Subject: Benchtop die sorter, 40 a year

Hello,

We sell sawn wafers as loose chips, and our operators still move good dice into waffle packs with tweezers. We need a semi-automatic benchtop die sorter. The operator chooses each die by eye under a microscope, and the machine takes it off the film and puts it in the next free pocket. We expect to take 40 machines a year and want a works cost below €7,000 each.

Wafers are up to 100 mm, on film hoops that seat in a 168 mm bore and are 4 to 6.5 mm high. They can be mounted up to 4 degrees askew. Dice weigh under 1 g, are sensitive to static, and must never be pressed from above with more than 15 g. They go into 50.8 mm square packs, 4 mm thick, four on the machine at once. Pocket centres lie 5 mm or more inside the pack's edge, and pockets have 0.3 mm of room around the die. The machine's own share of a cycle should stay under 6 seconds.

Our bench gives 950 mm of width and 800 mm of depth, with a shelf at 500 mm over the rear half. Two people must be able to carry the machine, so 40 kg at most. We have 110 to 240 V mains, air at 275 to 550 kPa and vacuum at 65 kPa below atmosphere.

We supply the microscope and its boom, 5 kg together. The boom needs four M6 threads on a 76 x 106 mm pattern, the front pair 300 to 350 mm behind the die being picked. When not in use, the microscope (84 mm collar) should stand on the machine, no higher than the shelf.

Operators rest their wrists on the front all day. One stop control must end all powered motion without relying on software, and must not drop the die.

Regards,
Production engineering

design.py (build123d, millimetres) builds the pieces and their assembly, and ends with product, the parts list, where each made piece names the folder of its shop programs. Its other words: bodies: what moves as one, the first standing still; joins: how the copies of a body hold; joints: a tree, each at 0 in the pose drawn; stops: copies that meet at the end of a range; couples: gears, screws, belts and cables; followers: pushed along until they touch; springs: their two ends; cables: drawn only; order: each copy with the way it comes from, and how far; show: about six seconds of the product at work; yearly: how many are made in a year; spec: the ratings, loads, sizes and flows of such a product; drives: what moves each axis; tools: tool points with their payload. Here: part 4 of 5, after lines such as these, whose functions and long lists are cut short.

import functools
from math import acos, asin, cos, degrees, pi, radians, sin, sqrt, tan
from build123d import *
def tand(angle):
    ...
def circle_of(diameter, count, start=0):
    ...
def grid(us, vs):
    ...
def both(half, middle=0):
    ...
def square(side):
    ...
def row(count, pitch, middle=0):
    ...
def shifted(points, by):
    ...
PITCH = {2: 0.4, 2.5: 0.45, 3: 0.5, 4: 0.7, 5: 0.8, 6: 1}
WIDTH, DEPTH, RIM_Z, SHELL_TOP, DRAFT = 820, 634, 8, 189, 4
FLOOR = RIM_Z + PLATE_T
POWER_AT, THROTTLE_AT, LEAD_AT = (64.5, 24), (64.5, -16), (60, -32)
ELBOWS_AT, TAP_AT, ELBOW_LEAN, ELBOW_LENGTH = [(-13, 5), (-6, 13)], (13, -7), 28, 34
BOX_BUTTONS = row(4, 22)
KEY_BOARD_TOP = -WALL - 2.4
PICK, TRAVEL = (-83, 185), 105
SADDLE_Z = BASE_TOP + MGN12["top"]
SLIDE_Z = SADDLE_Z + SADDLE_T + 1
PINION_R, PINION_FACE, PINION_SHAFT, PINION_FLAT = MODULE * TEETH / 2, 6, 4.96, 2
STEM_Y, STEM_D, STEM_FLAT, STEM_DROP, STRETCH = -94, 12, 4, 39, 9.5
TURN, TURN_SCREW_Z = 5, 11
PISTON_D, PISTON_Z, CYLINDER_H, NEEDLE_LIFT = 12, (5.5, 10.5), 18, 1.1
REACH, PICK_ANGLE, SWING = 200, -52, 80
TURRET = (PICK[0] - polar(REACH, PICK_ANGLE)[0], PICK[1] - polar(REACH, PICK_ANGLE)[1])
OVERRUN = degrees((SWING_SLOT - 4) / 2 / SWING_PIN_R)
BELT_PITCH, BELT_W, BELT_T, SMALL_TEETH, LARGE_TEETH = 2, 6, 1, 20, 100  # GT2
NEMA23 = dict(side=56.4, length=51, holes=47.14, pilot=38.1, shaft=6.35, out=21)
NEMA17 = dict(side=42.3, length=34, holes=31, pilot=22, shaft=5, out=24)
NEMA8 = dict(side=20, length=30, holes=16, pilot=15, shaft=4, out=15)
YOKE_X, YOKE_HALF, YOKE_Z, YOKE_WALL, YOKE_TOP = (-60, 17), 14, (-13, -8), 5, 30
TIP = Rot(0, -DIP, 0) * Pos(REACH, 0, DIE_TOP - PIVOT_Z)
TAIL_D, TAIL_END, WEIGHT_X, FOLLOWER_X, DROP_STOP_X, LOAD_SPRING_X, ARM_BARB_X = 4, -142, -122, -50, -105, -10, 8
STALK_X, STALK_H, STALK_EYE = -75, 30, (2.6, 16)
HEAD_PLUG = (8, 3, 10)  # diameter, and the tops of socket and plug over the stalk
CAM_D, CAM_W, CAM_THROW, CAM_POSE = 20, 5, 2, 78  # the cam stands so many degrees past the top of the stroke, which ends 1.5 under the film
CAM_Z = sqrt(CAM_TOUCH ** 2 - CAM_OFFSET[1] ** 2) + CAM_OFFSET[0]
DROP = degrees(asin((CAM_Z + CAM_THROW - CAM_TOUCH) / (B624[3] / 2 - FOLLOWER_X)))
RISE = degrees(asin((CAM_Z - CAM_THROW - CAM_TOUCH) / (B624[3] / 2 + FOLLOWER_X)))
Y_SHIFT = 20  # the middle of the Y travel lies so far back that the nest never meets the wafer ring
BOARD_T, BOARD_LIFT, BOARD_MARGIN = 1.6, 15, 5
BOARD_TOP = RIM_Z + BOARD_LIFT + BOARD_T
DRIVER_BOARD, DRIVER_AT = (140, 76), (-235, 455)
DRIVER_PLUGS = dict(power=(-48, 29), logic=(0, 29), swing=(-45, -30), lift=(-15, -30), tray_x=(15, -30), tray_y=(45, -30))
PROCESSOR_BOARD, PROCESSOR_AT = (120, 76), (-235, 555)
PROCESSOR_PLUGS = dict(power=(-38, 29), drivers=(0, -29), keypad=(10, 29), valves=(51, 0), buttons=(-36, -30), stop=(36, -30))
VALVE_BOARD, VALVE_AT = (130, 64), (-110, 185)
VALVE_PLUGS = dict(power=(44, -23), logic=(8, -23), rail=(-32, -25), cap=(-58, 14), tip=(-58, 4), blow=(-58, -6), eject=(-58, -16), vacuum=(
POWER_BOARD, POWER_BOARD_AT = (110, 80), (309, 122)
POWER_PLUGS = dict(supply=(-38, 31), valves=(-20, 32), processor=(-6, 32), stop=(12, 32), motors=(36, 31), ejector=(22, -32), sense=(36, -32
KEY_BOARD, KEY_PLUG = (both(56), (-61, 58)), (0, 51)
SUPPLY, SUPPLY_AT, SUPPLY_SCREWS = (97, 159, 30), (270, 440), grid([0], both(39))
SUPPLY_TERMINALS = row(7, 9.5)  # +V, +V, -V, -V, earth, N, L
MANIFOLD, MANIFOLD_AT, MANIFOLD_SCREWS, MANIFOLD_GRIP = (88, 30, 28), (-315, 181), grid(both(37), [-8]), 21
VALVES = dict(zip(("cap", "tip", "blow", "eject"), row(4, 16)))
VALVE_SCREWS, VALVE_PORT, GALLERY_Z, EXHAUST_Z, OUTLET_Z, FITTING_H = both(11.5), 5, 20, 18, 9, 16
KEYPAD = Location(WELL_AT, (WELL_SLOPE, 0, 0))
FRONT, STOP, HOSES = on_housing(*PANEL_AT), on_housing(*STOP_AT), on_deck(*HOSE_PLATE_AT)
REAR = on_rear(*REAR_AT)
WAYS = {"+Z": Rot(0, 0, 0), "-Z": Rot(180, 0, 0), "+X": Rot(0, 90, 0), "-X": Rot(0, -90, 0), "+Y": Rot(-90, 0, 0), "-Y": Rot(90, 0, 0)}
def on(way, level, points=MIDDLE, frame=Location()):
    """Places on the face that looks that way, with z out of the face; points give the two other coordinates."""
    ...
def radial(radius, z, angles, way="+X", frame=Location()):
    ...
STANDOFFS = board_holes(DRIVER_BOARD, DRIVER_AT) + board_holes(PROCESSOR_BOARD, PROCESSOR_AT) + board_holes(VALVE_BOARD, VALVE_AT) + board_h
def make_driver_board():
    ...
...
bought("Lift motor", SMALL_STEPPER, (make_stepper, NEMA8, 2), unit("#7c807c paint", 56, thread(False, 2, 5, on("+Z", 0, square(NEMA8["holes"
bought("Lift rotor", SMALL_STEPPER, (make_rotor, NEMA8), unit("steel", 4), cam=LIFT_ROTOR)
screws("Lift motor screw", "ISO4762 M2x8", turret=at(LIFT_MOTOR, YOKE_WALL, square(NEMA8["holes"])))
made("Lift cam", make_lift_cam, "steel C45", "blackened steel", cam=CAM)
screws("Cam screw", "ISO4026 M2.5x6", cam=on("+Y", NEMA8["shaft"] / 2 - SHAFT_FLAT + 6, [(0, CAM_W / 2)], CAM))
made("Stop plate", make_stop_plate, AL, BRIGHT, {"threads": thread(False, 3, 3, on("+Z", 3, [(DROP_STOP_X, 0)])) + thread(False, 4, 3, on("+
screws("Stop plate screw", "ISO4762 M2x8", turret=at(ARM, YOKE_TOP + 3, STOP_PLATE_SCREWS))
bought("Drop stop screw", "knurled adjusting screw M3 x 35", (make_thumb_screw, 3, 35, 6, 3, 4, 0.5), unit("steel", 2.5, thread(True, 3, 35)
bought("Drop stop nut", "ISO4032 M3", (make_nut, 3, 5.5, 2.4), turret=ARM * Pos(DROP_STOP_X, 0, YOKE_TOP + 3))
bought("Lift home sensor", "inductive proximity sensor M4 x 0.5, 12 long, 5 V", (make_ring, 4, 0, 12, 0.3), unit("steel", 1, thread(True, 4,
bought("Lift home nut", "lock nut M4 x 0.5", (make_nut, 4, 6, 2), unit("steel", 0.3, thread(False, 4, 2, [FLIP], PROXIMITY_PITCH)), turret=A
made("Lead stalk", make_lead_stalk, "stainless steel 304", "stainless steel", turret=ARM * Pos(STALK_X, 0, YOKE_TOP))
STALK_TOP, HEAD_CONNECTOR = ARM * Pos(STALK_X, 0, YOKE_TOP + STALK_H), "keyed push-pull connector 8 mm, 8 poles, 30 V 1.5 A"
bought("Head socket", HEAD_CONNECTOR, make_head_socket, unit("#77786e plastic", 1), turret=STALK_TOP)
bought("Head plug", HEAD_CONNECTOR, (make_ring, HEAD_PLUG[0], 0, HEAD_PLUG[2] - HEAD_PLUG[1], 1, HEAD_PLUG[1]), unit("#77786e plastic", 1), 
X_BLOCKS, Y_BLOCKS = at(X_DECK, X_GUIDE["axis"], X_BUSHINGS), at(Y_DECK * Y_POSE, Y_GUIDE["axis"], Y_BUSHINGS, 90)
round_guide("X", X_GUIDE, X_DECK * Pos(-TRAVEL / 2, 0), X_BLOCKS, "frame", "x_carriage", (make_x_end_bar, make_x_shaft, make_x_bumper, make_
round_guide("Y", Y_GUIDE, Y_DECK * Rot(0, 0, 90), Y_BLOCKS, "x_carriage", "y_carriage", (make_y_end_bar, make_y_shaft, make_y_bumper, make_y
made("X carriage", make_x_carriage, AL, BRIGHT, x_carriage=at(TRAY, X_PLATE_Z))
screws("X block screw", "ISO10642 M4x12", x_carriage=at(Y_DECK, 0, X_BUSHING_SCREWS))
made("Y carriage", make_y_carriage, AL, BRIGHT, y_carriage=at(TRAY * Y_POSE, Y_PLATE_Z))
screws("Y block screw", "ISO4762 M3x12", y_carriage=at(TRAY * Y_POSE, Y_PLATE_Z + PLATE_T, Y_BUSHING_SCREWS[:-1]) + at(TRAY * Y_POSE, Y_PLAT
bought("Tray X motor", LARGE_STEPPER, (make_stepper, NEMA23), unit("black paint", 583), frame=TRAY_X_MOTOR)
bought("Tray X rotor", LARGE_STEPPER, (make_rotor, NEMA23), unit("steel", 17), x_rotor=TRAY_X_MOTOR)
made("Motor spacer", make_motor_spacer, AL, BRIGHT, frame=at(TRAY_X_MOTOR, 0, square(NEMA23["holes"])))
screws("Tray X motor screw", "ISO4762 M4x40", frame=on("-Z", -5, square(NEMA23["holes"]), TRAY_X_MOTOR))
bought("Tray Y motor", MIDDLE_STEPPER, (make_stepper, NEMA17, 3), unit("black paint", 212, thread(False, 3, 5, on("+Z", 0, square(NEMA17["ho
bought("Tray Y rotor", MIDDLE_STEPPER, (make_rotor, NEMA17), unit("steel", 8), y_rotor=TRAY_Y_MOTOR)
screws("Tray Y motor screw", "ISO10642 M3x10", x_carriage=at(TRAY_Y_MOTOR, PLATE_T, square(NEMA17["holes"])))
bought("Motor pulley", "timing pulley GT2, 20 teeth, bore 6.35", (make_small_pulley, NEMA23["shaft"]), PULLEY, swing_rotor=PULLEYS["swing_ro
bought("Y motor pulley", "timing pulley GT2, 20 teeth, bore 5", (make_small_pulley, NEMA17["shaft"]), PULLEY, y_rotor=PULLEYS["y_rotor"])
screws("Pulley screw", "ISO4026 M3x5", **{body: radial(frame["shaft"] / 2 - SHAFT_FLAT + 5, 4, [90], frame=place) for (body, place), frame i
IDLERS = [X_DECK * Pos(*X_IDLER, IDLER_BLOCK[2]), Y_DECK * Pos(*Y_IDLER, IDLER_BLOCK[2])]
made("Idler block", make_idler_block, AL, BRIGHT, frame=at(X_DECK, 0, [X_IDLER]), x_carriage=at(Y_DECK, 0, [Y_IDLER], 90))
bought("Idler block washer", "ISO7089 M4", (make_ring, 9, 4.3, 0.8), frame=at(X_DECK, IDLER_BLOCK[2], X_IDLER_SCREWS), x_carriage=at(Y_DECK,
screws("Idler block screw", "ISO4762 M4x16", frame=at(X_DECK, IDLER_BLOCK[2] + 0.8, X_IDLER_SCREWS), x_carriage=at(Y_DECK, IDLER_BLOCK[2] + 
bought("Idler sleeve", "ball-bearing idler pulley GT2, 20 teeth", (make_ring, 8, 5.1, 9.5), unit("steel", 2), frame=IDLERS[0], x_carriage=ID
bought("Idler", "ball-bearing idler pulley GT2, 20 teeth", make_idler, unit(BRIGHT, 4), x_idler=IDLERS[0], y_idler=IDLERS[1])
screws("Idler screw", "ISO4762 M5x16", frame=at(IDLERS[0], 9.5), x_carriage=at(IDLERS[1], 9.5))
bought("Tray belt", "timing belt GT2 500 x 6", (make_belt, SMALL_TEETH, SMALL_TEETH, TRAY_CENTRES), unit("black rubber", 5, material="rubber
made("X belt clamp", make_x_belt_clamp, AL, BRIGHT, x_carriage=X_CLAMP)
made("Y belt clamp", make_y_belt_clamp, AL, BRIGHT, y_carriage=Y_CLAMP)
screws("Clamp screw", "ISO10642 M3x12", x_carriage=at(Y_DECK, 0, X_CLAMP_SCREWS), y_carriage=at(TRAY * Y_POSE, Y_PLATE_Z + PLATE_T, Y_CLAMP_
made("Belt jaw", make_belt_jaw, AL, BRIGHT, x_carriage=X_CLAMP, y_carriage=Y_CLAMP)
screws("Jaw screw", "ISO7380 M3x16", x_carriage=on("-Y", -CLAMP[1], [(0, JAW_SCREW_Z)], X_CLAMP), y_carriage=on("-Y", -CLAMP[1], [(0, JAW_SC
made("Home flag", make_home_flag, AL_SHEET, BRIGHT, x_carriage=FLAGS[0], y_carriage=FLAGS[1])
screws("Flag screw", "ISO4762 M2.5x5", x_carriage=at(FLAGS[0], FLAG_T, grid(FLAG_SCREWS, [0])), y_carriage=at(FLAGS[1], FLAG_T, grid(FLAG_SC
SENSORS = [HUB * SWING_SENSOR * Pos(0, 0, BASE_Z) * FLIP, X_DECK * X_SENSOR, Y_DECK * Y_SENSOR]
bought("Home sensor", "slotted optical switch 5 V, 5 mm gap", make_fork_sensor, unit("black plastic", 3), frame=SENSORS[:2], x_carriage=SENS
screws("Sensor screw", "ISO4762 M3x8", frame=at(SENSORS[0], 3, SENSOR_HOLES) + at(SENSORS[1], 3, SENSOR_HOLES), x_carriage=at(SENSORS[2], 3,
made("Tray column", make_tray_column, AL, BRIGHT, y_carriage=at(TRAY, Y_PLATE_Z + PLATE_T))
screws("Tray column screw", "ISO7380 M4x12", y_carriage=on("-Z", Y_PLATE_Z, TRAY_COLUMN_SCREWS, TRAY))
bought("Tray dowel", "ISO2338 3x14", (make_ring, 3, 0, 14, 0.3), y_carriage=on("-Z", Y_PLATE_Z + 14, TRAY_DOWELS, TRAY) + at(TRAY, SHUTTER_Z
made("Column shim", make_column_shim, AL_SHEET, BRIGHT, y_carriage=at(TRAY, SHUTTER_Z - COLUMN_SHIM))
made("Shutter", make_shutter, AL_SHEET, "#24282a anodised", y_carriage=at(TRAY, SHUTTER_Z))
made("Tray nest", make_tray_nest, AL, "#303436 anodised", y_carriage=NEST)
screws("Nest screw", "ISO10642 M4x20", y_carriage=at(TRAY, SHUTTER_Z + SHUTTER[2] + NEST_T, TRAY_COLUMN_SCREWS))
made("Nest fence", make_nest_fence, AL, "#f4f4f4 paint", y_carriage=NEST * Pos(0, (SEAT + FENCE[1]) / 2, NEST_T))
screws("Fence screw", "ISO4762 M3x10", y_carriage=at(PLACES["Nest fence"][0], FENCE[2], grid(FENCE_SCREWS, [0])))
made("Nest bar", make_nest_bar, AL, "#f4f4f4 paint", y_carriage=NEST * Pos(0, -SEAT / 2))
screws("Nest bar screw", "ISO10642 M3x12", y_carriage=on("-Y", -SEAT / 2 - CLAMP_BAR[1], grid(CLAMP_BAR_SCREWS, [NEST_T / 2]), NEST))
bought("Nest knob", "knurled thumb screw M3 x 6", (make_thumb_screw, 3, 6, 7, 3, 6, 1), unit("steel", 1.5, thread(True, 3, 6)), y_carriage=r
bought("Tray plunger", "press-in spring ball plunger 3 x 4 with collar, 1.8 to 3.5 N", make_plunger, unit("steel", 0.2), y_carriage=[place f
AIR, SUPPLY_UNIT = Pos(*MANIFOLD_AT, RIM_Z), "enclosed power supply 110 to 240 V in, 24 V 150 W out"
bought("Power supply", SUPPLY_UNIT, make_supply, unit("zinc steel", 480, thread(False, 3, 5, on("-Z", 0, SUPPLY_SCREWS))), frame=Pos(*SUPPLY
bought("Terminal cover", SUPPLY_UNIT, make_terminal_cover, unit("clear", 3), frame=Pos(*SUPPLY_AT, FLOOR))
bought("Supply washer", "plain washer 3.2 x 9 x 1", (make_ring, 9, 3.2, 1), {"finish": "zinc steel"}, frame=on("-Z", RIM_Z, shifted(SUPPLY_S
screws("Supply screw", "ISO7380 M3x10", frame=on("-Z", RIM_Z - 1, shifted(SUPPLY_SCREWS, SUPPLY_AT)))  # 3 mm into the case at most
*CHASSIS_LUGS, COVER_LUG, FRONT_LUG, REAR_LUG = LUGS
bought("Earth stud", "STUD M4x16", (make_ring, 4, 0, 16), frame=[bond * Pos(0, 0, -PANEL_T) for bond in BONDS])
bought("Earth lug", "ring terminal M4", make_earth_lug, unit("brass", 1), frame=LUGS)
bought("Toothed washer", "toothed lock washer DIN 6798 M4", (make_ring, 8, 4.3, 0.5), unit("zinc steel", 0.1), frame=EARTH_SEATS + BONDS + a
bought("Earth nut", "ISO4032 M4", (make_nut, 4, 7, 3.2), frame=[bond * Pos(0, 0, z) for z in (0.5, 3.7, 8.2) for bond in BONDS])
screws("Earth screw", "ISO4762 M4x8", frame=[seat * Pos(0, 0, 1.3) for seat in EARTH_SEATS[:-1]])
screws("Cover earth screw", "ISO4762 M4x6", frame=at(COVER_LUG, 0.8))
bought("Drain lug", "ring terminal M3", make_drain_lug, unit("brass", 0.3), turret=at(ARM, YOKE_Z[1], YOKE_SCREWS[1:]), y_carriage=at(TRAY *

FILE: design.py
bought("Standoff", "hexagon spacer M3 x 15, male and female", make_standoff, unit("brass", 2, thread(True, 3, 5) + thread(False, 3, 6, on("+Z", BOARD_LIFT))), frame=at(BENCH, RIM_Z, STANDOFFS))
made("Driver board", make_driver_board, "FR4", "green", frame=Pos(*DRIVER_AT, RIM_Z + BOARD_LIFT))
made("Processor board", make_processor_board, "FR4", "green", frame=Pos(*PROCESSOR_AT, RIM_Z + BOARD_LIFT))
made("Valve board", make_valve_board, "FR4", "green", frame=Pos(*VALVE_AT, RIM_Z + BOARD_LIFT))
made("Power board", make_power_board, "FR4", "green", frame=Pos(*POWER_BOARD_AT, RIM_Z + BOARD_LIFT))
screws("Board screw", "ISO7380 M3x6", frame=at(BENCH, BOARD_TOP, STANDOFFS))
made("Manifold", make_manifold, AL, BRIGHT, frame=AIR)
screws("Manifold screw", "ISO4762 M4x25", frame=at(AIR, MANIFOLD_GRIP, MANIFOLD_SCREWS))
bought("Solenoid valve", "universal 3/2 solenoid valve 10 mm with face gasket, 24 V 1 W", make_solenoid_valve, unit("grey plastic", 14), frame=at(AIR, MANIFOLD[2], grid(VALVES.values(), [0])))
screws("Valve screw", "ISO4762 M2x12", frame=at(AIR, MANIFOLD[2] + 8, grid(VALVES.values(), VALVE_SCREWS)))
OUTLETS = dict(zip(VALVES, on("-Y", -MANIFOLD[1] / 2, grid(VALVES.values(), [OUTLET_Z]), AIR)))
VACUUM_PORT, AIR_PORT = radial(MANIFOLD[0] / 2, GALLERY_Z, (180, 0), frame=AIR * Pos(0, VALVE_PORT))
TIP_EXHAUST = OUTLETS["tip"] * Pos(0, EXHAUST_Z - OUTLET_Z)
bought("Barb", "hose barb M5", (make_barb, 5, 4), unit("brass", 1, thread(True, 5, 4)), frame=[VACUUM_PORT, AIR_PORT, TIP_EXHAUST, OUTLETS["eject"]])
bought("Line filter", "in-line vacuum filter M5, 40 micron, with hose barb", make_line_fitting, unit("brass", 3, thread(True, 5, 4)), frame=[OUTLETS["cap"], OUTLETS["tip"]])  # they keep silicon chips out of the valves
bought("Blow-off restrictor", "adjustable restrictor M5 with hose barb", make_line_fitting, unit("brass", 3, thread(True, 5, 4)), frame=OUTLETS["blow"])
bought("Vacuum switch", "vacuum switch M5, 0 to -100 kPa, 5 V", make_vacuum_switch, unit("grey plastic", 6, thread(True, 5, 4)), frame=on("+Y", MANIFOLD[1] / 2, [(VALVES["tip"], OUTLET_Z)], AIR))


# ---------------------------------------------------------------- cables and hoses
# The fixed runs are bundled and tied to pillars and walls; those ties are left out
# Runs to a hatch or to the top cover have 150 mm to spare, and mains tags wear insulating boots; neither is drawn
# The head lead is threaded up the spindle on the bench, plug first; the button box's crimped contacts pass the grommet, and then click into their housing


def spot(place, x=0, y=0, z=0):
    return (place * Pos(x, y, z)).position


def laid(*corners, body="frame", bend=14):
    """Points and directions along straight runs with round corners. A corner given as a dictionary changes only those coordinates."""
    points = []
    for corner in corners:
        points.append(Vector(*(corner.get(axis, old) for axis, old in zip("xyz", points[-1]))) if isinstance(corner, dict) else Vector(corner))
    ways = [(b - a).normalized() for a, b in zip(points, points[1:])]
    room = [(b - a).length / (1.02 if k in (0, len(ways) - 1) else 2.04) for k, (a, b) in enumerate(zip(points, points[1:]))]
    through = [(points[0], ways[0])]
    for k, point in enumerate(points[1:-1]):
        cut = min(bend * tand(ways[k].get_angle(ways[k + 1]) / 2), room[k], room[k + 1])
        through += [(point - ways[k] * cut, ways[k]), (point + ways[k + 1] * cut, ways[k + 1])]
    return [[body, tuple(point), tuple(way)] for point, way in [*through, (points[-1], ways[-1])]]


def free(point, way, body="frame"):
    return [[body, tuple(point), tuple(Vector(way).normalized())]]


def cable(d, finish, *runs):
    return {"d": d, "finish": finish, "through": sum(runs, [])}


def out_of(place, z, x=0, y=0, run=18):
    """An end on a fitting, and the first corner straight out from it."""
    return [spot(place, x, y, z), spot(place, x, y, z + (run if z > 0 else -run))]


def into(*words, **more):
    return out_of(*words, **more)[::-1]


def plug(board, name, height, *pin):
    """Down from that height into a socket, or onto one of its pins."""
    middle, plugs = {"driver": (DRIVER_AT, DRIVER_PLUGS), "processor": (PROCESSOR_AT, PROCESSOR_PLUGS), "valve": (VALVE_AT, VALVE_PLUGS), "power": (POWER_BOARD_AT, POWER_PLUGS)}[board]
    x, y = shifted([plugs[name]], middle)[0]
    return [spot(Pos(x, y, z), *pin) for z in (height, BOARD_TOP + 1)]


def cores(route):
    """A sensor's ground, signal and 5 V cores, side by side."""
    return [cable(1, colour, *route(k)) for k, colour in enumerate((DARK, GREY, RED), -1)]


def pair(d, route):
    """A feed's plus and minus leads, side by side."""
    return [cable(d, colour, route(k)) for k, colour in zip(both(0.5), (RED, DARK))]


def terminal(k, height):
    """Out of a terminal of the supply, through its cover, and up to that height."""
    end = Vector(SUPPLY_AT[0] + SUPPLY_TERMINALS[k], SUPPLY_AT[1] + SUPPLY[1] / 2 - 3, FLOOR + 13)
    return [end, end + (0, 16, 0), end + (0, 16, height - end.Z)]


def lug(place, run):
    return out_of(place, 4, -11, run=run)


def along_rear(height, x):
    """From the power board along the right and the rear wall, as far as x."""
    return [(372, 200, height), dict(y=614), dict(x=x)]


def first(name, k=0):
    return PLACES[name][k]


def elbow_top(k):
    return free(spot(first("Hose elbow", k) * Pos(0, 0, 3) * Rot(0, ELBOW_LEAN, 0), z=ELBOW_LENGTH), (sin(radians(ELBOW_LEAN)), -0.1, cos(radians(ELBOW_LEAN))))


def button_tag(x, y):
    return [spot(BOX, x, y, 2), spot(BOX, x, y, -6)]


def box_core(tag, pin, u, v):
    """One of the five cores from the button box, with its place in the bundle."""
    return cable(1, DARK, laid(*button_tag(*tag), spot(BOX, u, 39.5, -6), spot(BOX, u, 39.5, v), spot(BOX, u, 63, v), bend=3), free((183, 216 + u, 101 + v), (-1, 0.3, -0.1)), free((160 + u, 236, 100 + v), (-0.4, 1, 0.1)),
                 laid(*[spot(FRONT, LEAD_AT[0] + u, LEAD_AT[1] + v, z) for z in (5, -24)], (195 + u, 330, 112 + v), dict(y=590), (150, 612 + u, 92 + v), dict(x=-290), *plug("processor", "buttons", 92 + v, pin)))


PH, XH, VH = 2, 2.5, 3.96  # pin pitch of the JST plugs
BROWN, NEUTRAL, EARTH, RED, DARK, GREY, TUBE = "brown rubber", "blue rubber", "green rubber", "red rubber", "black rubber", "#77786e rubber", "#b4b6a4 rubber"
INLET, POWER, THROTTLE = first("Mains inlet"), first("Power switch"), first("Eject throttle")
HEAD_LEAD = (laid(*out_of(STALK_TOP, HEAD_PLUG[2], run=1), body="turret") + free(spot(HUB, -22, 40, 316), (3, -2, 0), "turret") + free(spot(HUB, 5, 20, 281), (0, -0.3, -1), "turret")
             + free(spot(HUB, -24, 4, 245), (-1, -0.3, -0.6), "turret") + laid(spot(HUB, -41, 1.5, 224), dict(z=211.5), dict(x=TURRET[0]), dict(z=190), body="turret", bend=11.5))
SPINDLE_FOOT, EYE_Z = spot(HUB, 0, 1.5, 78), YOKE_TOP + STALK_EYE[1]
CABLES = [
    # Mains
    cable(2.5, BROWN, laid(*out_of(INLET, -28, -7, 3), (220, 570, 150), dict(y=350, z=162), *into(POWER, -34, 4))),
    cable(2.5, BROWN, laid(*out_of(POWER, -34, -4, run=40), (212, 380, 150), *terminal(6, 90)[::-1])),
    cable(2.5, NEUTRAL, laid(*out_of(INLET, -28, 7, 3), *terminal(5, 75)[::-1])),
    # Earth: each conductor has a terminal and a screw of its own
    cable(2.5, EARTH, laid(*out_of(INLET, -28, 0, 7, run=32), *lug(CHASSIS_LUGS[0], 70)[::-1])),
    cable(2.5, EARTH, laid(*lug(CHASSIS_LUGS[1], 34), *terminal(4, 52)[::-1])),
    cable(2.5, EARTH, laid(*lug(FRONT_LUG, 25), (215, 335, 168), (325, 570, 168), *lug(CHASSIS_LUGS[2], 60)[::-1])),
    cable(2.5, EARTH, laid(*lug(REAR_LUG, 18), (318, 588, 136), *lug(CHASSIS_LUGS[3], 60)[::-1])),
    cable(2.5, EARTH, laid(*out_of(first("Strap socket"), -18, run=14), (300, 600, 80), *lug(CHASSIS_LUGS[4], 30)[::-1])),
    cable(2.5, EARTH, laid(*lug(COVER_LUG, 20), *lug(CHASSIS_LUGS[6], 140)[::-1])),
    # 24 V: the supply feeds the power board, and that all the rest
    *pair(2.5, lambda k: laid(*terminal(1 + (k > 0), 56), dict(y=260), *plug("power", "supply", 56, k * VH))),
    *pair(2, lambda k: laid(*plug("power", "motors", 57 + 3 * k, 2 * k * VH)[::-1], *along_rear(57 + 3 * k, -320), dict(y=484), *plug("driver", "power", 57 + 3 * k, k * VH))),
    *pair(1.6, lambda k: laid(*plug("power", "processor", 51 + 2 * k, 2 * k * XH)[::-1], *along_rear(51 + 2 * k, -273), *plug("processor", "power", 51 + 2 * k, k * VH))),
    *pair(1.6, lambda k: laid(*plug("power", "valves", 50 + 2 * k, k * XH)[::-1], (250, 140, 50 + 2 * k), (150, 162, 50 + 2 * k), *plug("valve", "power", 50 + 2 * k, k * VH))),
    *pair(1, lambda k: laid(*plug("power", "ejector", 54 + 2 * k, k * PH)[::-1], (100, 142, 54 + 2 * k), *plug("valve", "rail", 54 + 2 * k, 2 * k * PH))),
    *pair(1, lambda k: laid(*plug("power", "sense", 46 + 2 * k, 2 * k * PH)[::-1], *along_rear(46 + 2 * k, -165), dict(y=525), *plug("processor", "stop", 46 + 2 * k, k * XH))),
    *[cable(1, RED, laid(*plug("power", "stop", 74 + pin / 2, pin)[::-1], dict(y=262), dict(x=-390), dict(y=326), dict(z=spot(STOP, *tag, -56).Z), *into(STOP, -34, *tag, run=22), bend=8)) for pin, tag in zip(row(4, XH), sorted(grid(both(4), both(3)), key=lambda tag: tag[1]))],
    # Motors
    cable(4, GREY, laid(*out_of(SWING_MOTOR * WAYS["-Y"], NEMA23["side"] / 2, 0, -42), *plug("driver", "swing", 149))),
    cable(4, GREY, laid(*out_of(TRAY_X_MOTOR * WAYS["+Y"], NEMA23["side"] / 2, 0, 30), dict(x=-125), dict(y=400), *plug("driver", "tray_x", 75))),
    cable(4, GREY, laid(*out_of(TRAY_Y_MOTOR * WAYS["+Y"], NEMA17["side"] / 2, 0, 26, run=16), dict(z=110), body="x carriage"), laid((-120, 593, 110), dict(z=56), dict(y=425), *plug("driver", "tray_y", 56))),
    *[cable(0.7, colour, laid(spot(ARM, STALK_X + u, v, CAM_Z + NEMA8["side"] / 2), spot(STALK_TOP, u, v), body="turret")) for colour, (u, v) in zip(2 * (RED, DARK), shifted(square(0.8), (-1, 0)))],
    # The head lead has eight cores; those of the lift's home sensor and the static drain leave its sheath under the spindle
    cable(3.6, GREY, HEAD_LEAD, laid(SPINDLE_FOOT, dict(z=58), *plug("driver", "lift", 58))),
    *cores(lambda k: [HEAD_LEAD, laid(SPINDLE_FOOT, dict(z=48 + k), (-180, 250, 48 + k), *plug("valve", "lift", 48 + k, k * XH))]),
    cable(1, EARTH, HEAD_LEAD, laid(SPINDLE_FOOT, dict(z=40), (-300, 400, 40), *lug(CHASSIS_LUGS[5], 21)[::-1])),
    # Sensors, pedal and valves
    *cores(lambda k: [laid(spot(first("Lift home sensor"), 0, 1.2 * k, 12), spot(ARM, FOLLOWER_X, 1.2 * k, EYE_Z), spot(ARM, STALK_X + 0.9, 0.7 * k, EYE_Z), spot(STALK_TOP, 0.9, k), body="turret", bend=3)]),
    *cores(lambda k: [laid(*out_of(SENSORS[0] * WAYS["+Y"], 3.5, k * XH, -2, run=12), (-250, 285, 52 + k), (-170, 270, 52 + k), *plug("valve", "swing", 52 + k, k * XH), bend=8)]),
    *cores(lambda k: [laid(*out_of(SENSORS[1] * WAYS["-Y"], 3.5, k * XH, 2, run=45 + k), dict(y=380), (200 + k, 360, 18 + k), dict(y=270), (40, 210, 46 + k), *plug("valve", "tray_x", 46 + k, k * XH))]),
    *cores(lambda k: [laid(*out_of(SENSORS[2] * WAYS["+Y"], 3.5, k * XH, -2, run=74), dict(z=110), body="x carriage"), laid((k - 112, 585, 110), dict(z=64), dict(y=240), *plug("valve", "tray_y", 64, k * XH))]),
    *cores(lambda k: [laid(*out_of(first("Pedal socket"), -13, 4 * k + 2, run=30), (205 + k, 560, 70), dict(y=280), (40, 215, 58 + k), *plug("valve", "pedal", 58 + k, k * XH))])[:2],
    *cores(lambda k: [laid(*out_of(first("Vacuum switch"), 24, k * XH, run=12), (-290, 216, 44 + k), *plug("valve", "vacuum", 44 + k, k * XH), bend=8)]),
    *[cable(1, colour, laid(*out_of(valve, 28, 2 * pin, run=8 + pin), dict(y=VALVE_AT[1] + VALVE_PLUGS[name][1] + 24), *plug("valve", name, 72 + pin, 0, pin), bend=5))
      for valve, name in zip(PLACES["Solenoid valve"], VALVES) for colour, pin in zip((RED, DARK), row(2, PH if name == "eject" else XH))],
    # Static drains: from the tip past the arm's glued joints to the yoke and the head lead, and from the tray table
    cable(0.4, DARK, laid(spot(ARM * TIP, 0, 1.2, 4.5), *[spot(ARM, *point) for point in ((REACH, 1.2, 0), (157, 1.2, 0), (153, 4.5, 0), (132, 4.5, 0), (126, 2.9, 0), (30, 2.9, 0))], body="arm", bend=3),
          laid(spot(ARM, 12, 10, 13), *into(first("Drain lug"), 2.4, -7), body="turret", bend=5)),
    cable(0.4, DARK, laid(*out_of(first("Drain lug"), 2.4, -9), spot(ARM, FOLLOWER_X + 10, 4, EYE_Z - 2), spot(ARM, STALK_X + 6, 0, EYE_Z - 0.8), spot(ARM, STALK_X + 1.6, 0, EYE_Z - 0.8), spot(STALK_TOP, 1.6), body="turret", bend=1.2)),
    cable(1.6, EARTH, laid(*out_of(first("Drain lug", 1), 2.4, -8, run=36), body="y carriage"), laid((-150, 470, 130), dict(z=90), *lug(CHASSIS_LUGS[7], 71)[::-1])),
    # Ribbons, and the button box
    cable(1.5, GREY, laid(*plug("processor", "drivers", 52)[::-1], *plug("driver", "logic", 52))),
    cable(1.5, GREY, laid(*plug("processor", "valves", 68)[::-1], dict(x=-135), dict(y=190), *plug("valve", "logic", 68))),
    cable(1.5, GREY, laid(*plug("processor", "keypad", 66)[::-1], dict(y=614), dict(x=380), dict(y=200), *into(KEYPAD, KEY_BOARD_TOP - BOARD_T, *KEY_PLUG, run=45))),
    *[cable(1, DARK, laid(*button_tag(-2.5, near), *button_tag(-2.5, far)[::-1], bend=3)) for near, far in zip(BOX_BUTTONS, BOX_BUTTONS[1:])],
    *[box_core(tag, pin, *lay) for tag, pin, lay in zip([(-2.5, BOX_BUTTONS[-1]), *grid([2.5], BOX_BUTTONS)], row(5, XH), circle_of(1.7, 5))],
    # Vacuum: inlet, filter, manifold, then tip and ejector cap
    cable(5, TUBE, laid(*out_of(first("Vacuum inlet"), -16, run=40), (150, 560, 174), dict(x=-383), dict(y=335, z=165), dict(z=194), bend=16), free((-382, 312, 211), (0.1, -1, 0)), free((-358, 262, 197), (0.4, -0.7, -0.6)),
          laid(*into(first("Vacuum filter"), 41, run=4))),
    cable(4, TUBE, laid(*out_of(first("Vacuum filter"), -12, run=30), (-388, 212, 34), *into(VACUUM_PORT, 7, run=24))),
    cable(2.5, DARK, free(spot(first("Small barb", 2), z=7), (0, 0, 1), "arm"), free(spot(HUB, 19, -6, 248), (1, 0, 0), "turret"), laid(spot(HUB, 37, -1.9, 222), dict(z=211), dict(x=TURRET[0] + 1), dict(z=190), body="turret", bend=8.5),
          laid(spot(HUB, 1, -1.9, 78), dict(z=20), (-255, 280, 20), dict(y=105), *into(OUTLETS["tip"], FITTING_H, run=45))),
    cable(3, TUBE, laid(*out_of(OUTLETS["cap"], FITTING_H), (-375, 125, 44), *into(first("Hose elbow"), -12, run=36))),
    cable(5, "#3f5a68 rubber", elbow_top(0), free((-287, 228, 173), (1, -0.1, 0.36)), free((-222, 208, 191), (1, -0.4, 0.14)), free((-177, 189, 193.2), (1, -0.2, 0)), laid(*into(first("Small barb", 1), 7))),
    # Air: regulator and manifold, then the blow-off, and throttle and ejector
    cable(4, TUBE, laid(*out_of(first("Filter regulator"), -16, run=40), (208, 520, 30), dict(y=270), (100, 142, 24), dict(x=-240), *into(AIR_PORT, 7, run=24))),
    cable(2.5, TUBE, laid(*out_of(OUTLETS["blow"], FITTING_H, run=12), *into(TIP_EXHAUST, 7, run=FITTING_H + 5))),
    cable(3, TUBE, laid(*out_of(OUTLETS["eject"], 7, run=22), (-270, 129, 45), (-230, 148, 60), dict(x=130), (200, 270, 80), dict(y=320, z=124), *into(THROTTLE, -32, 2.6))),
    cable(3, TUBE, laid(*out_of(THROTTLE, -32, -2.6), dict(x=120), (90, 282, 120), dict(x=-60), (-120, 280, 84), dict(x=-340, z=62), *into(first("Hose elbow", 1), -12, run=24))),
    cable(3, "#3f5a68 rubber", elbow_top(1), free((-287, 233, 172), (1, -0.1, 0.36)), free((-222, 213, 188), (1, -0.4, 0)), free((-180, 198, 178), (1, -0.1, -0.1)), free((-128, 196, 176), (1, -0.1, 0)), laid(*into(first("Small barb"), 7, run=1))),
]


# ---------------------------------------------------------------- order of assembly


def copies(*names):
    """A piece's name stands for all its copies."""
    return [copy for name in names for copy in ([f"{name}-{k + 1}" for k in range(len(PLACES[name]))] if name in PLACES else [name])]


def place_of(copy):
    name, _, number = copy.rpartition("-")
    return PLACES[name][int(number) - 1]


def axis_of(place, sign=1):
    return [round(sign * v, 6) for v in Plane(place).z_dir]


def put(way, *names, travel=60):
    return [{"put": copies(*names), "from": axis_of(WAYS.get(way) if isinstance(way, str) else way), "travel": travel}]


def stack(way, *names, travel=60):
    return [step for name in names for step in put(way, name, travel=travel)]


def insert(*names, sign=1, travel=25):
    """Each copy comes along its own axis: screws head last, and with sign -1 studs and the pivot pin."""
    steps = {}
    for name in names:
        for copy in copies(name):
            steps.setdefault((name, *axis_of(place_of(copy), sign)), []).append(copy)
    return [{"put": same, "from": list(key[1:]), "travel": travel} for key, same in steps.items()]


def group(name, first, *steps):
    return [{"group": name, "steps": [{"put": copies(first)}, *sum(steps, [])]}]


def numbered(name, *numbers):
    return [f"{name}-{k}" for k in numbers]


def guide_steps(axis, way, back):
    """Bushings into their blocks, shafts through them, and bumpers and bars onto the shafts."""
    return (put(way, f"{axis} ball bushing-2", f"{axis} ball bushing-3", travel=32) + put(back, f"{axis} ball bushing-1", travel=32) + insert(f"{axis} circlip", travel=6) + put(way, f"{axis} shaft", travel=220)
            + stack(back, f"{axis} bumper-1", f"{axis} end bar-1", travel=20) + stack(way, f"{axis} bumper-2", f"{axis} end bar-2", travel=20) + insert(f"{axis} shaft screw"))


def looped(copy):
    return [{"put": [copy], "in_place": "wound"}]


ORDER = sum([
    [{"put": ["Chassis-1"]}], put("-Z", "Foot"), put("+Z", "Cover pillar", "Short pillar"), insert("Pillar screw"),
    # Tray table
    group("column", "Tray column", insert("Tray dowel")),
    group("y table", "Y carriage", put("-Z", "Y belt clamp"), insert(*numbered("Clamp screw", 3, 4)), put("+Z", "@column"), insert("Tray column screw"),
          put("-Z", "Y bushing block"), insert("Drain lug-2", "Y block screw"), insert("Home flag-2", *numbered("Flag screw", 3, 4)), guide_steps("Y", "+Y", "-Y")),
    group("x table", "X carriage", put("-Z", "X belt clamp"), insert(*numbered("Clamp screw", 1, 2)), put("-Z", "X bushing block"), insert("X block screw"),
          insert("Home flag-1", *numbered("Flag screw", 1, 2)), guide_steps("X", "+X", "-X"), put("-Z", "Tray Y motor", "Tray Y rotor"), insert("Tray Y motor screw", "Y motor pulley", "Pulley screw-3")),
    insert("Home sensor-2", *numbered("Sensor screw", 3, 4)), put("+Z", "@x table", travel=200), insert("X bar screw"),
    insert("Home sensor-3", *numbered("Sensor screw", 5, 6), "Idler block", "Idler block washer", "Idler block screw"), put("+Z", "Idler sleeve-1", "Idler-1"), put("+Z", "Idler sleeve-2", "Idler-2"), insert("Idler screw"),
    [{"group": "x drive", "steps": [{"put": copies("Tray X motor", "Tray X rotor")}, *insert("Motor pulley-2", "Pulley screw-2")]}],
    stack("+Z", "Motor spacer", "@x drive"), insert("Tray X motor screw", travel=60), looped("Tray belt-1"), looped("Tray belt-2"), put("+Z", "@y table", travel=150), insert("Y bar screw"),
    [{"put": ["Belt jaw-1"], "path": [[-80, 0, 0], [0, 0, 60]]}, {"put": ["Belt jaw-2"], "path": [[0, -40, 0], [0, 0, 60]]}], insert("Jaw screw"),
    # Turret
    group("turret", "Turret housing", put("-Z", "Preload washer"), put("-Z", "Spindle bearing outer-1", "Spindle bearing inner-1"), put("+Z", "Spindle spacer", travel=80),
          put("+Z", "Spindle bearing outer-2", "Spindle bearing inner-2"), insert("Turret flange", "Flange screw"),
          put("+Z", "Spindle", travel=130), put("-Z", "Swing plate"), insert("Housing screw", "Home sensor-1", *numbered("Sensor screw", 1, 2)), stack("-Z", "Large pulley", "Swing flag", "Spindle nut"),
          insert("Large pulley screw"), put("+Z", "Swing motor", "Swing rotor", travel=25), insert("Swing motor screw", "Motor pulley-1", "Pulley screw-1"), looped("Swing belt-1"),
          insert("Swing motor washer", "Swing motor nut")),
    put("+Z", "@turret", travel=130), insert("Swing plate screw"),
    # Supply and earth points
    put("+Z", "Power supply", "Terminal cover"), insert("Supply washer", "Supply screw", *copies("Toothed washer")[:8], *copies("Earth lug")[:8], "Earth screw"),
    # Shell
    group("bezel", "Keypad bezel", insert("Keypad stud", "Display filter", sign=-1)),
    group("keys", "Keypad board", insert("Key")),
    group("front panel", "Front panel", insert("Earth stud-1", sign=-1), put(FRONT, "Power switch", "Power lens"), insert("Eject throttle", "Lead grommet", "Switch nut-1", "Bulkhead nut-1", travel=40)),
    group("rear panel", "Rear panel", insert("Earth stud-2", sign=-1), insert("Pedal socket", "Strap socket", "Vacuum inlet", "Filter regulator", "Socket nut", *numbered("Bulkhead nut", 2, 3), "Mains inlet", travel=40)),
    group("shell", "Shell", put("-Z", "Shell block", "Deck rib"), insert("Shell insert", "Panel boss", travel=10), put(FRONT, "@front panel"), put(REAR, "@rear panel"), insert("Hose plate", "Panel screw"),
          put(STOP, "Stop switch", "Stop lens"), insert(*numbered("Toothed washer", 10, 11), *numbered("Earth nut", 1, 2)), insert(*numbered("Earth nut", 3, 4), *numbered("Earth lug", 10, 11)), insert(*numbered("Toothed washer", 12, 13), *numbered("Earth nut", 5, 6)),
          insert("Switch nut-2", travel=40), insert("Hose elbow-1", "Hose elbow-2"), put(HOSES, "Vacuum filter", "Filter knob", travel=20),
          put(KEYPAD, "@bezel"), insert("Bezel nut"), put(KEYPAD * FLIP, "@keys"), insert("Keypad nut")),
    put("+Z", "@shell", travel=230), insert("Shell screw"),
    # Boards and valves, on their hatches from below
    group("boards", "Board hatch", insert(*copies("Standoff")[:8], "Driver board", "Processor board", *copies("Board screw")[:8])),
    group("valve board", "Valve hatch", insert(*copies("Standoff")[8:12], "Valve board", *copies("Board screw")[8:12]),
          insert("Manifold", "Manifold screw", "Solenoid valve", "Valve screw", "Barb", "Line filter", "Blow-off restrictor", "Vacuum switch", travel=35)),
    group("power board", "Keypad hatch", insert(*copies("Standoff")[12:], "Power board", *copies("Board screw")[12:])),
    stack("-Z", "@boards", "@valve board", "@power board", travel=70), insert("Hatch screw"),
    group("button box", "Button box", insert("Box button"), [{"put": ["Lead tie-2"], "in_place": "tied"}], insert("Box front cap", "Box rear cap", sign=-1), insert("Bend relief")),
    put("+Z", "@button box"), [{"put": ["Lead tie-1"], "in_place": "tied"}],
    # Cover, nest and optics support
    group("cover", "Top cover", insert("Tube grommet", "Park ring", "Park ring screw", "Angled leg", "Leg screw", "Toothed washer-9", "Earth lug-9", "Cover earth screw")), put("+Z", "@cover"), insert("Cover screw"),
    group("fence", "Nest fence", insert(*numbered("Tray plunger", 3, 4))), group("nest bar", "Nest bar", insert(*numbered("Tray plunger", 7, 8))),
    group("nest", "Tray nest", insert(*numbered("Tray plunger", 1, 2, 5, 6)), put("+Z", "@fence"), insert("Fence screw"), put("+Z", "@nest bar"), insert("Nest bar screw", "Nest knob")),
    insert("Column shim", "Shutter"), put("+Z", "@nest"), insert("Nest screw"),
    insert("Optics post", "Post screw", "Cap plate", "Cap front screw", "Cap rear screw", "Mount screw"),
    # Wafer stage and ejector
    *[group(f"hand drive {k}", f"Pinion bush-{k}", put("-Z", f"Pinion-{k}"), insert(f"Drag washer-{k}", f"Handwheel-{k}", f"Handwheel screw-{k}")) for k in (1, 2)],
    group("saddle", "Saddle", put("+Z", "Y drive block"), insert(*numbered("Drive block screw", 3, 4))),
    group("slide", "Upper slide", insert("Riser", "Riser screw"), put("+X", "Rack anchor"), insert("Anchor screw")),
    group("stage", "Stage base", put("+Z", "Ejector post"), insert("Ejector post screw", "Align pin", "Stop pin"), put("+Z", "Lower rail-1", "Lower ball block-1"), put("+Z", "Lower rail-2", "Lower ball block-2"),
          insert("Lower rail screw"), put("+Z", "X drive block"), insert(*numbered("Drive block screw", 1, 2))),
    put("+Z", "@stage"), insert("Base screw"), put("+Z", "@saddle"), insert("Saddle screw"),
    put("+Z", "Upper rail-1", "Upper ball block-1"), put("+Z", "Upper rail-2", "Upper ball block-2"), insert("Upper rail screw"), put("+Z", "@slide"), insert("Slide screw"),
    insert("Rack nut"), insert("Rack", travel=110), stack("+Z", "@hand drive 1", "@hand drive 2", travel=30), insert("Bush screw"),
    group("piston", "Ejector piston", insert("Piston seal", "Ejector spring", travel=35)),
    group("ejector", "Ejector column", insert("Ejector guide", "Cap seal", *numbered("Small barb", 1, 2)), stack("-Z", "@piston", "Column seal", "Ejector bar"),
          insert("Column screw", "Return pin", "Needle", "Needle screw", "Cap shim", "Ejector cap", "Hose guide", "Hose guide screw")),
    put("+Z", "@ejector"), insert("Bar clamp knob", "Align screw", "Cross screw", "Return plunger", travel=30),
    group("ring", "Ring block", put("-Z", "Ring stem"), insert("Guide pin", "Height screw", "Wafer ring", "Ring screw", "Turn ring", "Turn lock knob", "Hoop clamp knob")),
    put("+Z", "@ring"), insert("Stem stop screw", "Film lock knob"),
    # Pickup head
    group("tip holder", "Pickup head", insert("Shank seal", sign=-1)),
    group("head", "Yoke", put(LIFT_MOTOR * FLIP, "Lift motor", "Lift rotor"), insert("Lift motor screw", "Lift cam", "Cam screw", "Load spring", "Rocker", "Load screw"), insert("Pivot pin", sign=-1, travel=35),
          *[put(seat * FLIP, f"Pivot bearing outer-{k}", f"Pivot bearing inner-{k}") for k, seat in enumerate(PIVOT_SEATS, 1)], put(ARM * WAYS["-Y"], "Follower inner", "Follower outer"),
          insert("Tail rod", sign=-1, travel=90), insert("Trim weight", "Trim screw", "Arm tube", "Small barb-3"), stack(ARM * WAYS["+X"], "@tip holder", "Tip shank"), insert("Shank screw"), put("-Z", "Pickup tip"),
          insert("Stop plate", "Stop plate screw", "Lift home sensor", "Lift home nut", "Lead stalk", "Drop stop nut", "Drop stop screw", travel=40), put("+Z", "Head socket", "Head plug")),
    group("turret block", "Turret block", insert("Swing pin", "Block screw")), put("+Z", "@turret block"), insert("Turret screw"), put("+Z", "@head"), insert("Drain lug-1", "Yoke screw"),
    # What is laid on last
    insert("Wrist pad"), put("+Z", "Microscope collar", "Microscope body", "Eyepiece", "Zoom knob"), insert("Park knob"),
], [])


def hinge(name, fixed, moving, place, **more):
    return {"name": name, "type": "hinge", "on": fixed, "moves": moving, "at": tuple(place.position), "axis": axis_of(place), **more}


def slide(*words, **more):
    return {**hinge(*words, **more), "type": "slide"}


def joined(how, name, *others):
    """Each copy of a piece to the other in its turn, or all to one."""
    ours, theirs = copies(name), copies(*others)
    return [[copy, theirs[k * len(theirs) // len(ours)], how] for k, copy in enumerate(ours)]


FEED = radians(PINION_R)  # stage travel for a degree of handwheel
BELT_FEED = SMALL_TEETH * BELT_PITCH / 360
HALF = TRAVEL / 2
OVER_POCKET = {"swing": SWING, "tray x": -80, "tray y": 45}

if __name__ == "__main__":
    assembly = Compound(children=[
        *placed("Chassis"),  # Chassis
        *placed("Foot"),  # Foot
        *placed("Board hatch"),  # Board hatch
        *placed("Valve hatch"),  # Valve hatch
        *placed("Keypad hatch"),  # Keypad hatch
        *placed("Hatch screw"),  # Hatch screw
        *placed("Cover pillar"),  # Cover pillar
        *placed("Short pillar"),  # Short pillar
        *placed("Pillar screw"),  # Pillar screw
        *placed("Shell"),  # Shell
        *placed("Shell block"),  # Shell block
        *placed("Deck rib"),  # Deck rib
        *placed("Shell insert"),  # Shell insert
        *placed("Shell screw"),  # Shell screw
        *placed("Top cover"),  # Top cover
        *placed("Cover screw"),  # Cover screw
        *placed("Wrist pad"),  # Wrist pad
        *placed("Front panel"),  # Front panel
        *placed("Rear panel"),  # Rear panel
        *placed("Hose plate"),  # Hose plate
        *placed("Panel boss"),  # Panel boss

        *placed("Panel screw"),  # Panel screw
        *placed("Power switch"),  # Power switch
        *placed("Power lens"),  # Power lens
        *placed("Stop switch"),  # Stop switch
        *placed("Stop lens"),  # Stop lens
        *placed("Switch nut"),  # Switch nut
        *placed("Eject throttle"),  # Eject throttle
        *placed("Lead grommet"),  # Lead grommet
        *placed("Lead tie"),  # Lead tie
        *placed("Tube grommet"),  # Tube grommet
        *placed("Mains inlet"),  # Mains inlet
        *placed("Pedal socket"),  # Pedal socket
        *placed("Strap socket"),  # Strap socket
        *placed("Socket nut"),  # Socket nut
        *placed("Vacuum inlet"),  # Vacuum inlet
        *placed("Filter regulator"),  # Filter regulator
        *placed("Bulkhead nut"),  # Bulkhead nut
        *placed("Hose elbow"),  # Hose elbow
        *placed("Vacuum filter"),  # Vacuum filter
        *placed("Filter knob"),  # Filter knob
        *placed("Keypad bezel"),  # Keypad bezel
        *placed("Display filter"),  # Display filter
        *placed("Keypad stud"),  # Keypad stud
        *placed("Bezel nut"),  # Bezel nut
        *placed("Keypad board"),  # Keypad board
        *placed("Key"),  # Key
        *placed("Keypad nut"),  # Keypad nut
        *placed("Button box"),  # Button box
        *placed("Box front cap"),  # Box front cap
        *placed("Box rear cap"),  # Box rear cap
        *placed("Bend relief"),  # Bend relief
        *placed("Box button"),  # Box button
        *placed("Optics post"),  # Optics post
        *placed("Post screw"),  # Post screw
        *placed("Angled leg"),  # Angled leg
        *placed("Leg screw"),  # Leg screw
        *placed("Cap plate"),  # Cap plate
        *placed("Cap front screw"),  # Cap front screw
        *placed("Cap rear screw"),  # Cap rear screw
        *placed("Mount screw"),  # Mount screw
        *placed("Microscope collar"),  # Microscope collar
        *placed("Microscope body"),  # Microscope body
        *placed("Eyepiece"),  # Eyepiece
        *placed("Zoom knob"),  # Zoom knob
        *placed("Park ring"),  # Park ring
        *placed("Park ring screw"),  # Park ring screw
        *placed("Park knob"),  # Park knob
        *placed("Stage base"),  # Stage base
        *placed("Base screw"),  # Base screw
        *placed("Lower rail"),  # Lower rail
        *placed("Lower ball block"),  # Lower ball block
        *placed("Lower rail screw"),  # Lower rail screw
        *placed("Stop pin"),  # Stop pin
        *placed("Saddle"),  # Saddle
        *placed("Saddle screw"),  # Saddle screw
        *placed("Upper rail"),  # Upper rail
        *placed("Upper ball block"),  # Upper ball block
        *placed("Upper rail screw"),  # Upper rail screw
        *placed("Upper slide"),  # Upper slide
        *placed("Slide screw"),  # Slide screw
        *placed("X drive block"),  # X drive block
        *placed("Y drive block"),  # Y drive block
        *placed("Drive block screw"),  # Drive block screw
        *placed("Pinion bush"),  # Pinion bush
        *placed("Bush screw"),  # Bush screw
        *placed("Pinion"),  # Pinion
        *placed("Drag washer"),  # Drag washer
        *placed("Handwheel"),  # Handwheel
        *placed("Handwheel screw"),  # Handwheel screw
        *placed("Rack"),  # Rack
        *placed("Rack nut"),  # Rack nut
        *placed("Rack anchor"),  # Rack anchor
        *placed("Anchor screw"),  # Anchor screw
        *placed("Riser"),  # Riser
        *placed("Riser screw"),  # Riser screw
        *placed("Stem stop screw"),  # Stem stop screw
        *placed("Film lock knob"),  # Film lock knob
        *placed("Ring stem"),  # Ring stem
        *placed("Ring block"),  # Ring block
        *placed("Guide pin"),  # Guide pin
        *placed("Height screw"),  # Height screw
        *placed("Wafer ring"),  # Wafer ring
        *placed("Ring screw"),  # Ring screw
        *placed("Turn ring"),  # Turn ring
        *placed("Turn lock knob"),  # Turn lock knob
        *placed("Hoop clamp knob"),  # Hoop clamp knob
        *placed("Ejector post"),  # Ejector post
        *placed("Ejector post screw"),  # Ejector post screw
        *placed("Align pin"),  # Align pin
        *placed("Ejector bar"),  # Ejector bar
        *placed("Bar clamp knob"),  # Bar clamp knob
        *placed("Align screw"),  # Align screw
        *placed("Cross screw"),  # Cross screw
        *placed("Return pin"),  # Return pin
        *placed("Return plunger"),  # Return plunger
        *placed("Hose guide"),  # Hose guide
        *placed("Hose guide screw"),  # Hose guide screw
        *placed("Ejector column"),  # Ejector column
        *placed("Column screw"),  # Column screw
        *placed("Column seal"),  # Column seal
        *placed("Ejector guide"),  # Ejector guide
        *placed("Ejector piston"),  # Ejector piston
        *placed("Piston seal"),  # Piston seal
        *placed("Ejector spring"),  # Ejector spring
        *placed("Needle"),  # Needle
        *placed("Needle screw"),  # Needle screw
        *placed("Cap seal"),  # Cap seal
        *placed("Cap shim"),  # Cap shim
        *placed("Ejector cap"),  # Ejector cap
        *placed("Small barb"),  # Small barb
        *placed("Swing plate"),  # Swing plate
        *placed("Swing plate screw"),  # Swing plate screw
        *placed("Turret housing"),  # Turret housing
        *placed("Housing screw"),  # Housing screw
        *placed("Turret flange"),  # Turret flange
        *placed("Flange screw"),  # Flange screw
        *placed("Spindle bearing outer"),  # Spindle bearing outer
        *placed("Spindle bearing inner"),  # Spindle bearing inner
        *placed("Preload washer"),  # Preload washer
        *placed("Spindle spacer"),  # Spindle spacer
        *placed("Spindle"),  # Spindle
        *placed("Large pulley"),  # Large pulley
        *placed("Large pulley screw"),  # Large pulley screw
        *placed("Swing flag"),  # Swing flag
        *placed("Spindle nut"),  # Spindle nut
        *placed("Swing motor"),  # Swing motor
        *placed("Swing rotor"),  # Swing rotor
        *placed("Swing motor screw"),  # Swing motor screw
        *placed("Swing motor washer"),  # Swing motor washer
        *placed("Swing motor nut"),  # Swing motor nut
        *placed("Swing belt"),  # Swing belt
        *placed("Turret block"),  # Turret block
        *placed("Turret screw"),  # Turret screw
        *placed("Block screw"),  # Block screw
        *placed("Swing pin"),  # Swing pin
        *placed("Yoke"),  # Yoke
        *placed("Yoke screw"),  # Yoke screw
        *placed("Pivot bearing outer"),  # Pivot bearing outer
        *placed("Pivot bearing inner"),  # Pivot bearing inner
        *placed("Pivot pin"),  # Pivot pin
        *placed("Rocker"),  # Rocker
        *placed("Arm tube"),  # Arm tube
        *placed("Pickup head"),  # Pickup head
        *placed("Shank seal"),  # Shank seal
        *placed("Tip shank"),  # Tip shank
        *placed("Shank screw"),  # Shank screw
        *placed("Pickup tip"),  # Pickup tip
        *placed("Tail rod"),  # Tail rod
        *placed("Trim weight"),  # Trim weight
        *placed("Trim screw"),  # Trim screw
        *placed("Follower inner"),  # Follower inner
        *placed("Follower outer"),  # Follower outer
        *placed("Load spring"),  # Load spring
        *placed("Load screw"),  # Load screw
        *placed("Lift motor"),  # Lift motor
        *placed("Lift rotor"),  # Lift rotor
        *placed("Lift motor screw"),  # Lift motor screw
        *placed("Lift cam"),  # Lift cam
        *placed("Cam screw"),  # Cam screw
        *placed("Stop plate"),  # Stop plate
        *placed("Stop plate screw"),  # Stop plate screw
        *placed("Drop stop screw"),  # Drop stop screw
        *placed("Drop stop nut"),  # Drop stop nut
        *placed("Lift home sensor"),  # Lift home sensor
        *placed("Lift home nut"),  # Lift home nut
        *placed("Lead stalk"),  # Lead stalk
        *placed("Head socket"),  # Head socket
        *placed("Head plug"),  # Head plug
        *placed("X end bar"),  # X end bar
        *placed("X bar screw"),  # X bar screw
        *placed("X shaft"),  # X shaft
        *placed("X shaft screw"),  # X shaft screw
        *placed("X bumper"),  # X bumper
        *placed("X bushing block"),  # X bushing block
        *placed("X ball bushing"),  # X ball bushing
        *placed("X circlip"),  # X circlip
        *placed("Y end bar"),  # Y end bar
        *placed("Y bar screw"),  # Y bar screw
        *placed("Y shaft"),  # Y shaft
        *placed("Y shaft screw"),  # Y shaft screw
        *placed("Y bumper"),  # Y bumper
        *placed("Y bushing block"),  # Y bushing block
        *placed("Y ball bushing"),  # Y ball bushing
        *placed("Y circlip"),  # Y circlip
        *placed("X carriage"),  # X carriage
        *placed("X block screw"),  # X block screw
        *placed("Y carriage"),  # Y carriage
        *placed("Y block screw"),  # Y block screw
        *placed("Tray X motor"),  # Tray X motor
        *placed("Tray X rotor"),  # Tray X rotor
        *placed("Motor spacer"),  # Motor spacer
        *placed("Tray X motor screw"),  # Tray X motor screw
        *placed("Tray Y motor"),  # Tray Y motor
        *placed("Tray Y rotor"),  # Tray Y rotor
        *placed("Tray Y motor screw"),  # Tray Y motor screw
        *placed("Motor pulley"),  # Motor pulley
        *placed("Y motor pulley"),  # Y motor pulley
        *placed("Pulley screw"),  # Pulley screw
        *placed("Idler block"),  # Idler block
        *placed("Idler block washer"),  # Idler block washer
        *placed("Idler block screw"),  # Idler block screw
        *placed("Idler sleeve"),  # Idler sleeve
        *placed("Idler"),  # Idler
        *placed("Idler screw"),  # Idler screw
        *placed("Tray belt"),  # Tray belt
        *placed("X belt clamp"),  # X belt clamp
        *placed("Y belt clamp"),  # Y belt clamp
        *placed("Clamp screw"),  # Clamp screw
        *placed("Belt jaw"),  # Belt jaw
        *placed("Jaw screw"),  # Jaw screw
        *placed("Home flag"),  # Home flag
        *placed("Flag screw"),  # Flag screw
        *placed("Home sensor"),  # Home sensor
        *placed("Sensor screw"),  # Sensor screw
        *placed("Tray column"),  # Tray column
        *placed("Tray column screw"),  # Tray column screw
        *placed("Tray dowel"),  # Tray dowel
        *placed("Column shim"),  # Column shim
        *placed("Shutter"),  # Shutter
        *placed("Tray nest"),  # Tray nest
        *placed("Nest screw"),  # Nest screw
        *placed("Nest fence"),  # Nest fence
        *placed("Fence screw"),  # Fence screw
        *placed("Nest bar"),  # Nest bar
        *placed("Nest bar screw"),  # Nest bar screw
        *placed("Nest knob"),  # Nest knob
        *placed("Tray plunger"),  # Tray plunger
        *placed("Power supply"),  # Power supply
        *placed("Terminal cover"),  # Terminal cover
        *placed("Supply washer"),  # Supply washer
        *placed("Supply screw"),  # Supply screw
        *placed("Earth stud"),  # Earth stud
        *placed("Earth lug"),  # Earth lug
        *placed("Toothed washer"),  # Toothed washer
        *placed("Earth nut"),  # Earth nut
        *placed("Earth screw"),  # Earth screw
        *placed("Cover earth screw"),  # Cover earth screw
        *placed("Drain lug"),  # Drain lug
        *placed("Standoff"),  # Standoff
        *placed("Driver board"),  # Driver board
        *placed("Processor board"),  # Processor board
        *placed("Valve board"),  # Valve board
        *placed("Power board"),  # Power board
        *placed("Board screw"),  # Board screw
        *placed("Manifold"),  # Manifold
        *placed("Manifold screw"),  # Manifold screw
        *placed("Solenoid valve"),  # Solenoid valve
        *placed("Valve screw"),  # Valve screw
        *placed("Barb"),  # Barb
        *placed("Line filter"),  # Line filter
        *placed("Blow-off restrictor"),  # Blow-off restrictor
        *placed("Vacuum switch"),  # Vacuum switch
    ])

product = {
    "name": "Benchtop die sorter",
    "yearly": 40,
    "pieces": PIECES,
    "bodies": BODIES,

    "joins": [
        *joined("glue", "Shell block", "Shell"), *joined("glue", "Deck rib", "Shell"), *joined("press", "Shell insert", "Shell block", "Deck rib"), *joined("glue", "Panel boss", "Shell"), *joined("glue", "Wrist pad", "Shell"),
        *joined("snap", "Mains inlet", "Rear panel"), *joined("press", "Earth stud", "Front panel", "Rear panel"),
        *joined("press", "Keypad stud", "Keypad bezel"), *joined("glue", "Display filter", "Keypad bezel"), *joined("solder", "Key", "Keypad board"),
        *joined("snap", "Box button", "Button box"), *joined("glue", "Box front cap", "Button box"), *joined("glue", "Box rear cap", "Button box"), *joined("glue", "Bend relief", "Box rear cap"), *joined("rests", "Button box", "Shell"),
        *joined("rests", "Microscope collar", "Top cover"),  # parked in its ring; it is lifted off before the machine is tilted or carried
        *joined("press", "Stop pin", "Stage base"), *joined("press", "Align pin", "Ejector post"), *joined("press", "Ring stem", "Ring block"),
        *joined("press", "Guide pin", "Ring block"), *joined("press", "Return pin", "Ejector bar"), *joined("press", "Swing pin", "Turret block"), *joined("press", "Tray dowel", "Tray column"),
        *joined("press", "Tray plunger", "Tray nest", "Nest fence", "Tray nest", "Nest bar"),
        *joined("press", "Ejector guide", "Ejector column"), *joined("press", "Ejector cap", "Cap seal"),
        *joined("press", "Pivot pin", "Rocker"), *joined("press", "Pivot bearing inner", "Pivot pin"), *joined("glue", "Pivot bearing outer", "Yoke"),
        *joined("glue", "Arm tube", "Rocker"), *joined("glue", "Pickup head", "Arm tube"), *joined("press", "Pickup tip", "Tip shank"), *joined("glue", "Tail rod", "Rocker"),
        *joined("clamp", "X circlip", "X ball bushing"), *joined("clamp", "Y circlip", "Y ball bushing"),
        *joined("glue", "Follower inner", "Tail rod"), *joined("glue", "Lead stalk", "Stop plate"), *joined("glue", "Head socket", "Lead stalk"),
    ],
    "joints": [
        slide("stage x", "frame", "saddle", STAGE * Pos(0, 0, SADDLE_Z) * WAYS["+X"], range=both(HALF)),
        slide("stage y", "saddle", "slide", STAGE * Pos(0, 0, SLIDE_Z) * WAYS["+Y"], range=both(HALF)),
        hinge("x wheel", "frame", "x wheel", X_PINION, range=both(HALF / FEED), holds_by=["Drag washer-1", "Handwheel-1"]),
        hinge("y wheel", "saddle", "y wheel", Y_PINION, range=both(HALF / FEED), holds_by=["Drag washer-2", "Handwheel-2"]),
        hinge("film lock", "slide", "film lock", place_of("Film lock knob-1"), type="screw", pitch=PITCH[4], range=[0, 180]),  # half a turn frees it; both lock knobs can be screwed right out
        slide("film height", "slide", "ring", RISER_AT, range=[0, STRETCH], after={"film lock": 180}, holds_by=["Film lock knob-1", "Ring stem-1"]),  # the height screw levels hoops 6.5 to 4 high within the first 2.5 mm, the rest is for loading; the hoop itself stretches the film
        hinge("wafer turn", "ring", "turn ring", RING, range=both(TURN), after={"turn lock": 180}, holds_by=["Turn lock knob-1", "Wafer ring-1"]),
        hinge("turn lock", "turn ring", "turn lock", place_of("Turn lock knob-1"), type="screw", pitch=PITCH[3], range=[0, 180]),
        slide("eject", "frame", "needle", COLUMN, range=[0, NEEDLE_LIFT]),
        hinge("swing", "frame", "turret", HOUSING, range=[-OVERRUN, SWING + OVERRUN]),
        hinge("swing rotor", "frame", "swing rotor", SWING_MOTOR * FLIP),
        hinge("lift cam", "turret", "cam", CAM, range=[-CAM_POSE, 180 - CAM_POSE], after=OVER_POCKET),  # on a die the tip stops, and the cam runs on clear of its follower
        hinge("lift", "turret", "arm", ARM * WAYS["+Y"], range=[-RISE, DROP], after=OVER_POCKET),
        hinge("follower", "arm", "follower", FOLLOWER[0]),
        slide("tray x", "frame", "x carriage", X_BLOCKS[0] * WAYS["+X"], range=[-TRAVEL, 0]),
        hinge("x rotor", "frame", "x rotor", TRAY_X_MOTOR * FLIP),
        hinge("x idler", "frame", "x idler", IDLERS[0]),
        slide("tray y", "x carriage", "y carriage", Y_BLOCKS[0] * WAYS["+X"], range=both(HALF, Y_SHIFT)),
        hinge("y rotor", "x carriage", "y rotor", TRAY_Y_MOTOR),
        hinge("y idler", "x carriage", "y idler", IDLERS[1]),
    ],
    "stops": [
        *[{"joint": "stage x", "at": end, "between": ["Lower ball block-2", f"Stop pin-{k}"]} for k, end in enumerate(both(HALF), 1)],
        *[{"joint": "stage y", "at": end, "between": ["Upper ball block-1", "Saddle-1"]} for end in both(HALF)],
        {"joint": "film height", "at": 0, "between": ["Ring block-1", "Riser-1"]},
        {"joint": "film height", "at": STRETCH, "between": ["Ring stem-1", "Stem stop screw-1"]},
        *[{"joint": "wafer turn", "at": end, "between": ["Turn lock knob-1", "Wafer ring-1"]} for end in both(TURN)],
        {"joint": "eject", "at": 0, "between": ["Ejector piston-1", "Ejector bar-1"]},
        {"joint": "eject", "at": NEEDLE_LIFT, "between": ["Ejector piston-1", "Ejector column-1"]},
        *[{"joint": "swing", "at": end, "between": ["Swing pin-1", "Turret flange-1"]} for end in (-OVERRUN, SWING + OVERRUN)],
        {"joint": "lift", "at": DROP, "between": ["Tail rod-1", "Drop stop screw-1"]},
        *[{"joint": "tray x", "at": end, "between": [f"X ball bushing-{k}", f"X bumper-{k}"]} for k, end in enumerate((-TRAVEL, 0), 1)],
        *[{"joint": "tray y", "at": end, "between": [f"Y ball bushing-{k}", f"Y bumper-{k}"]} for k, end in enumerate(both(HALF, Y_SHIFT), 1)],
    ],
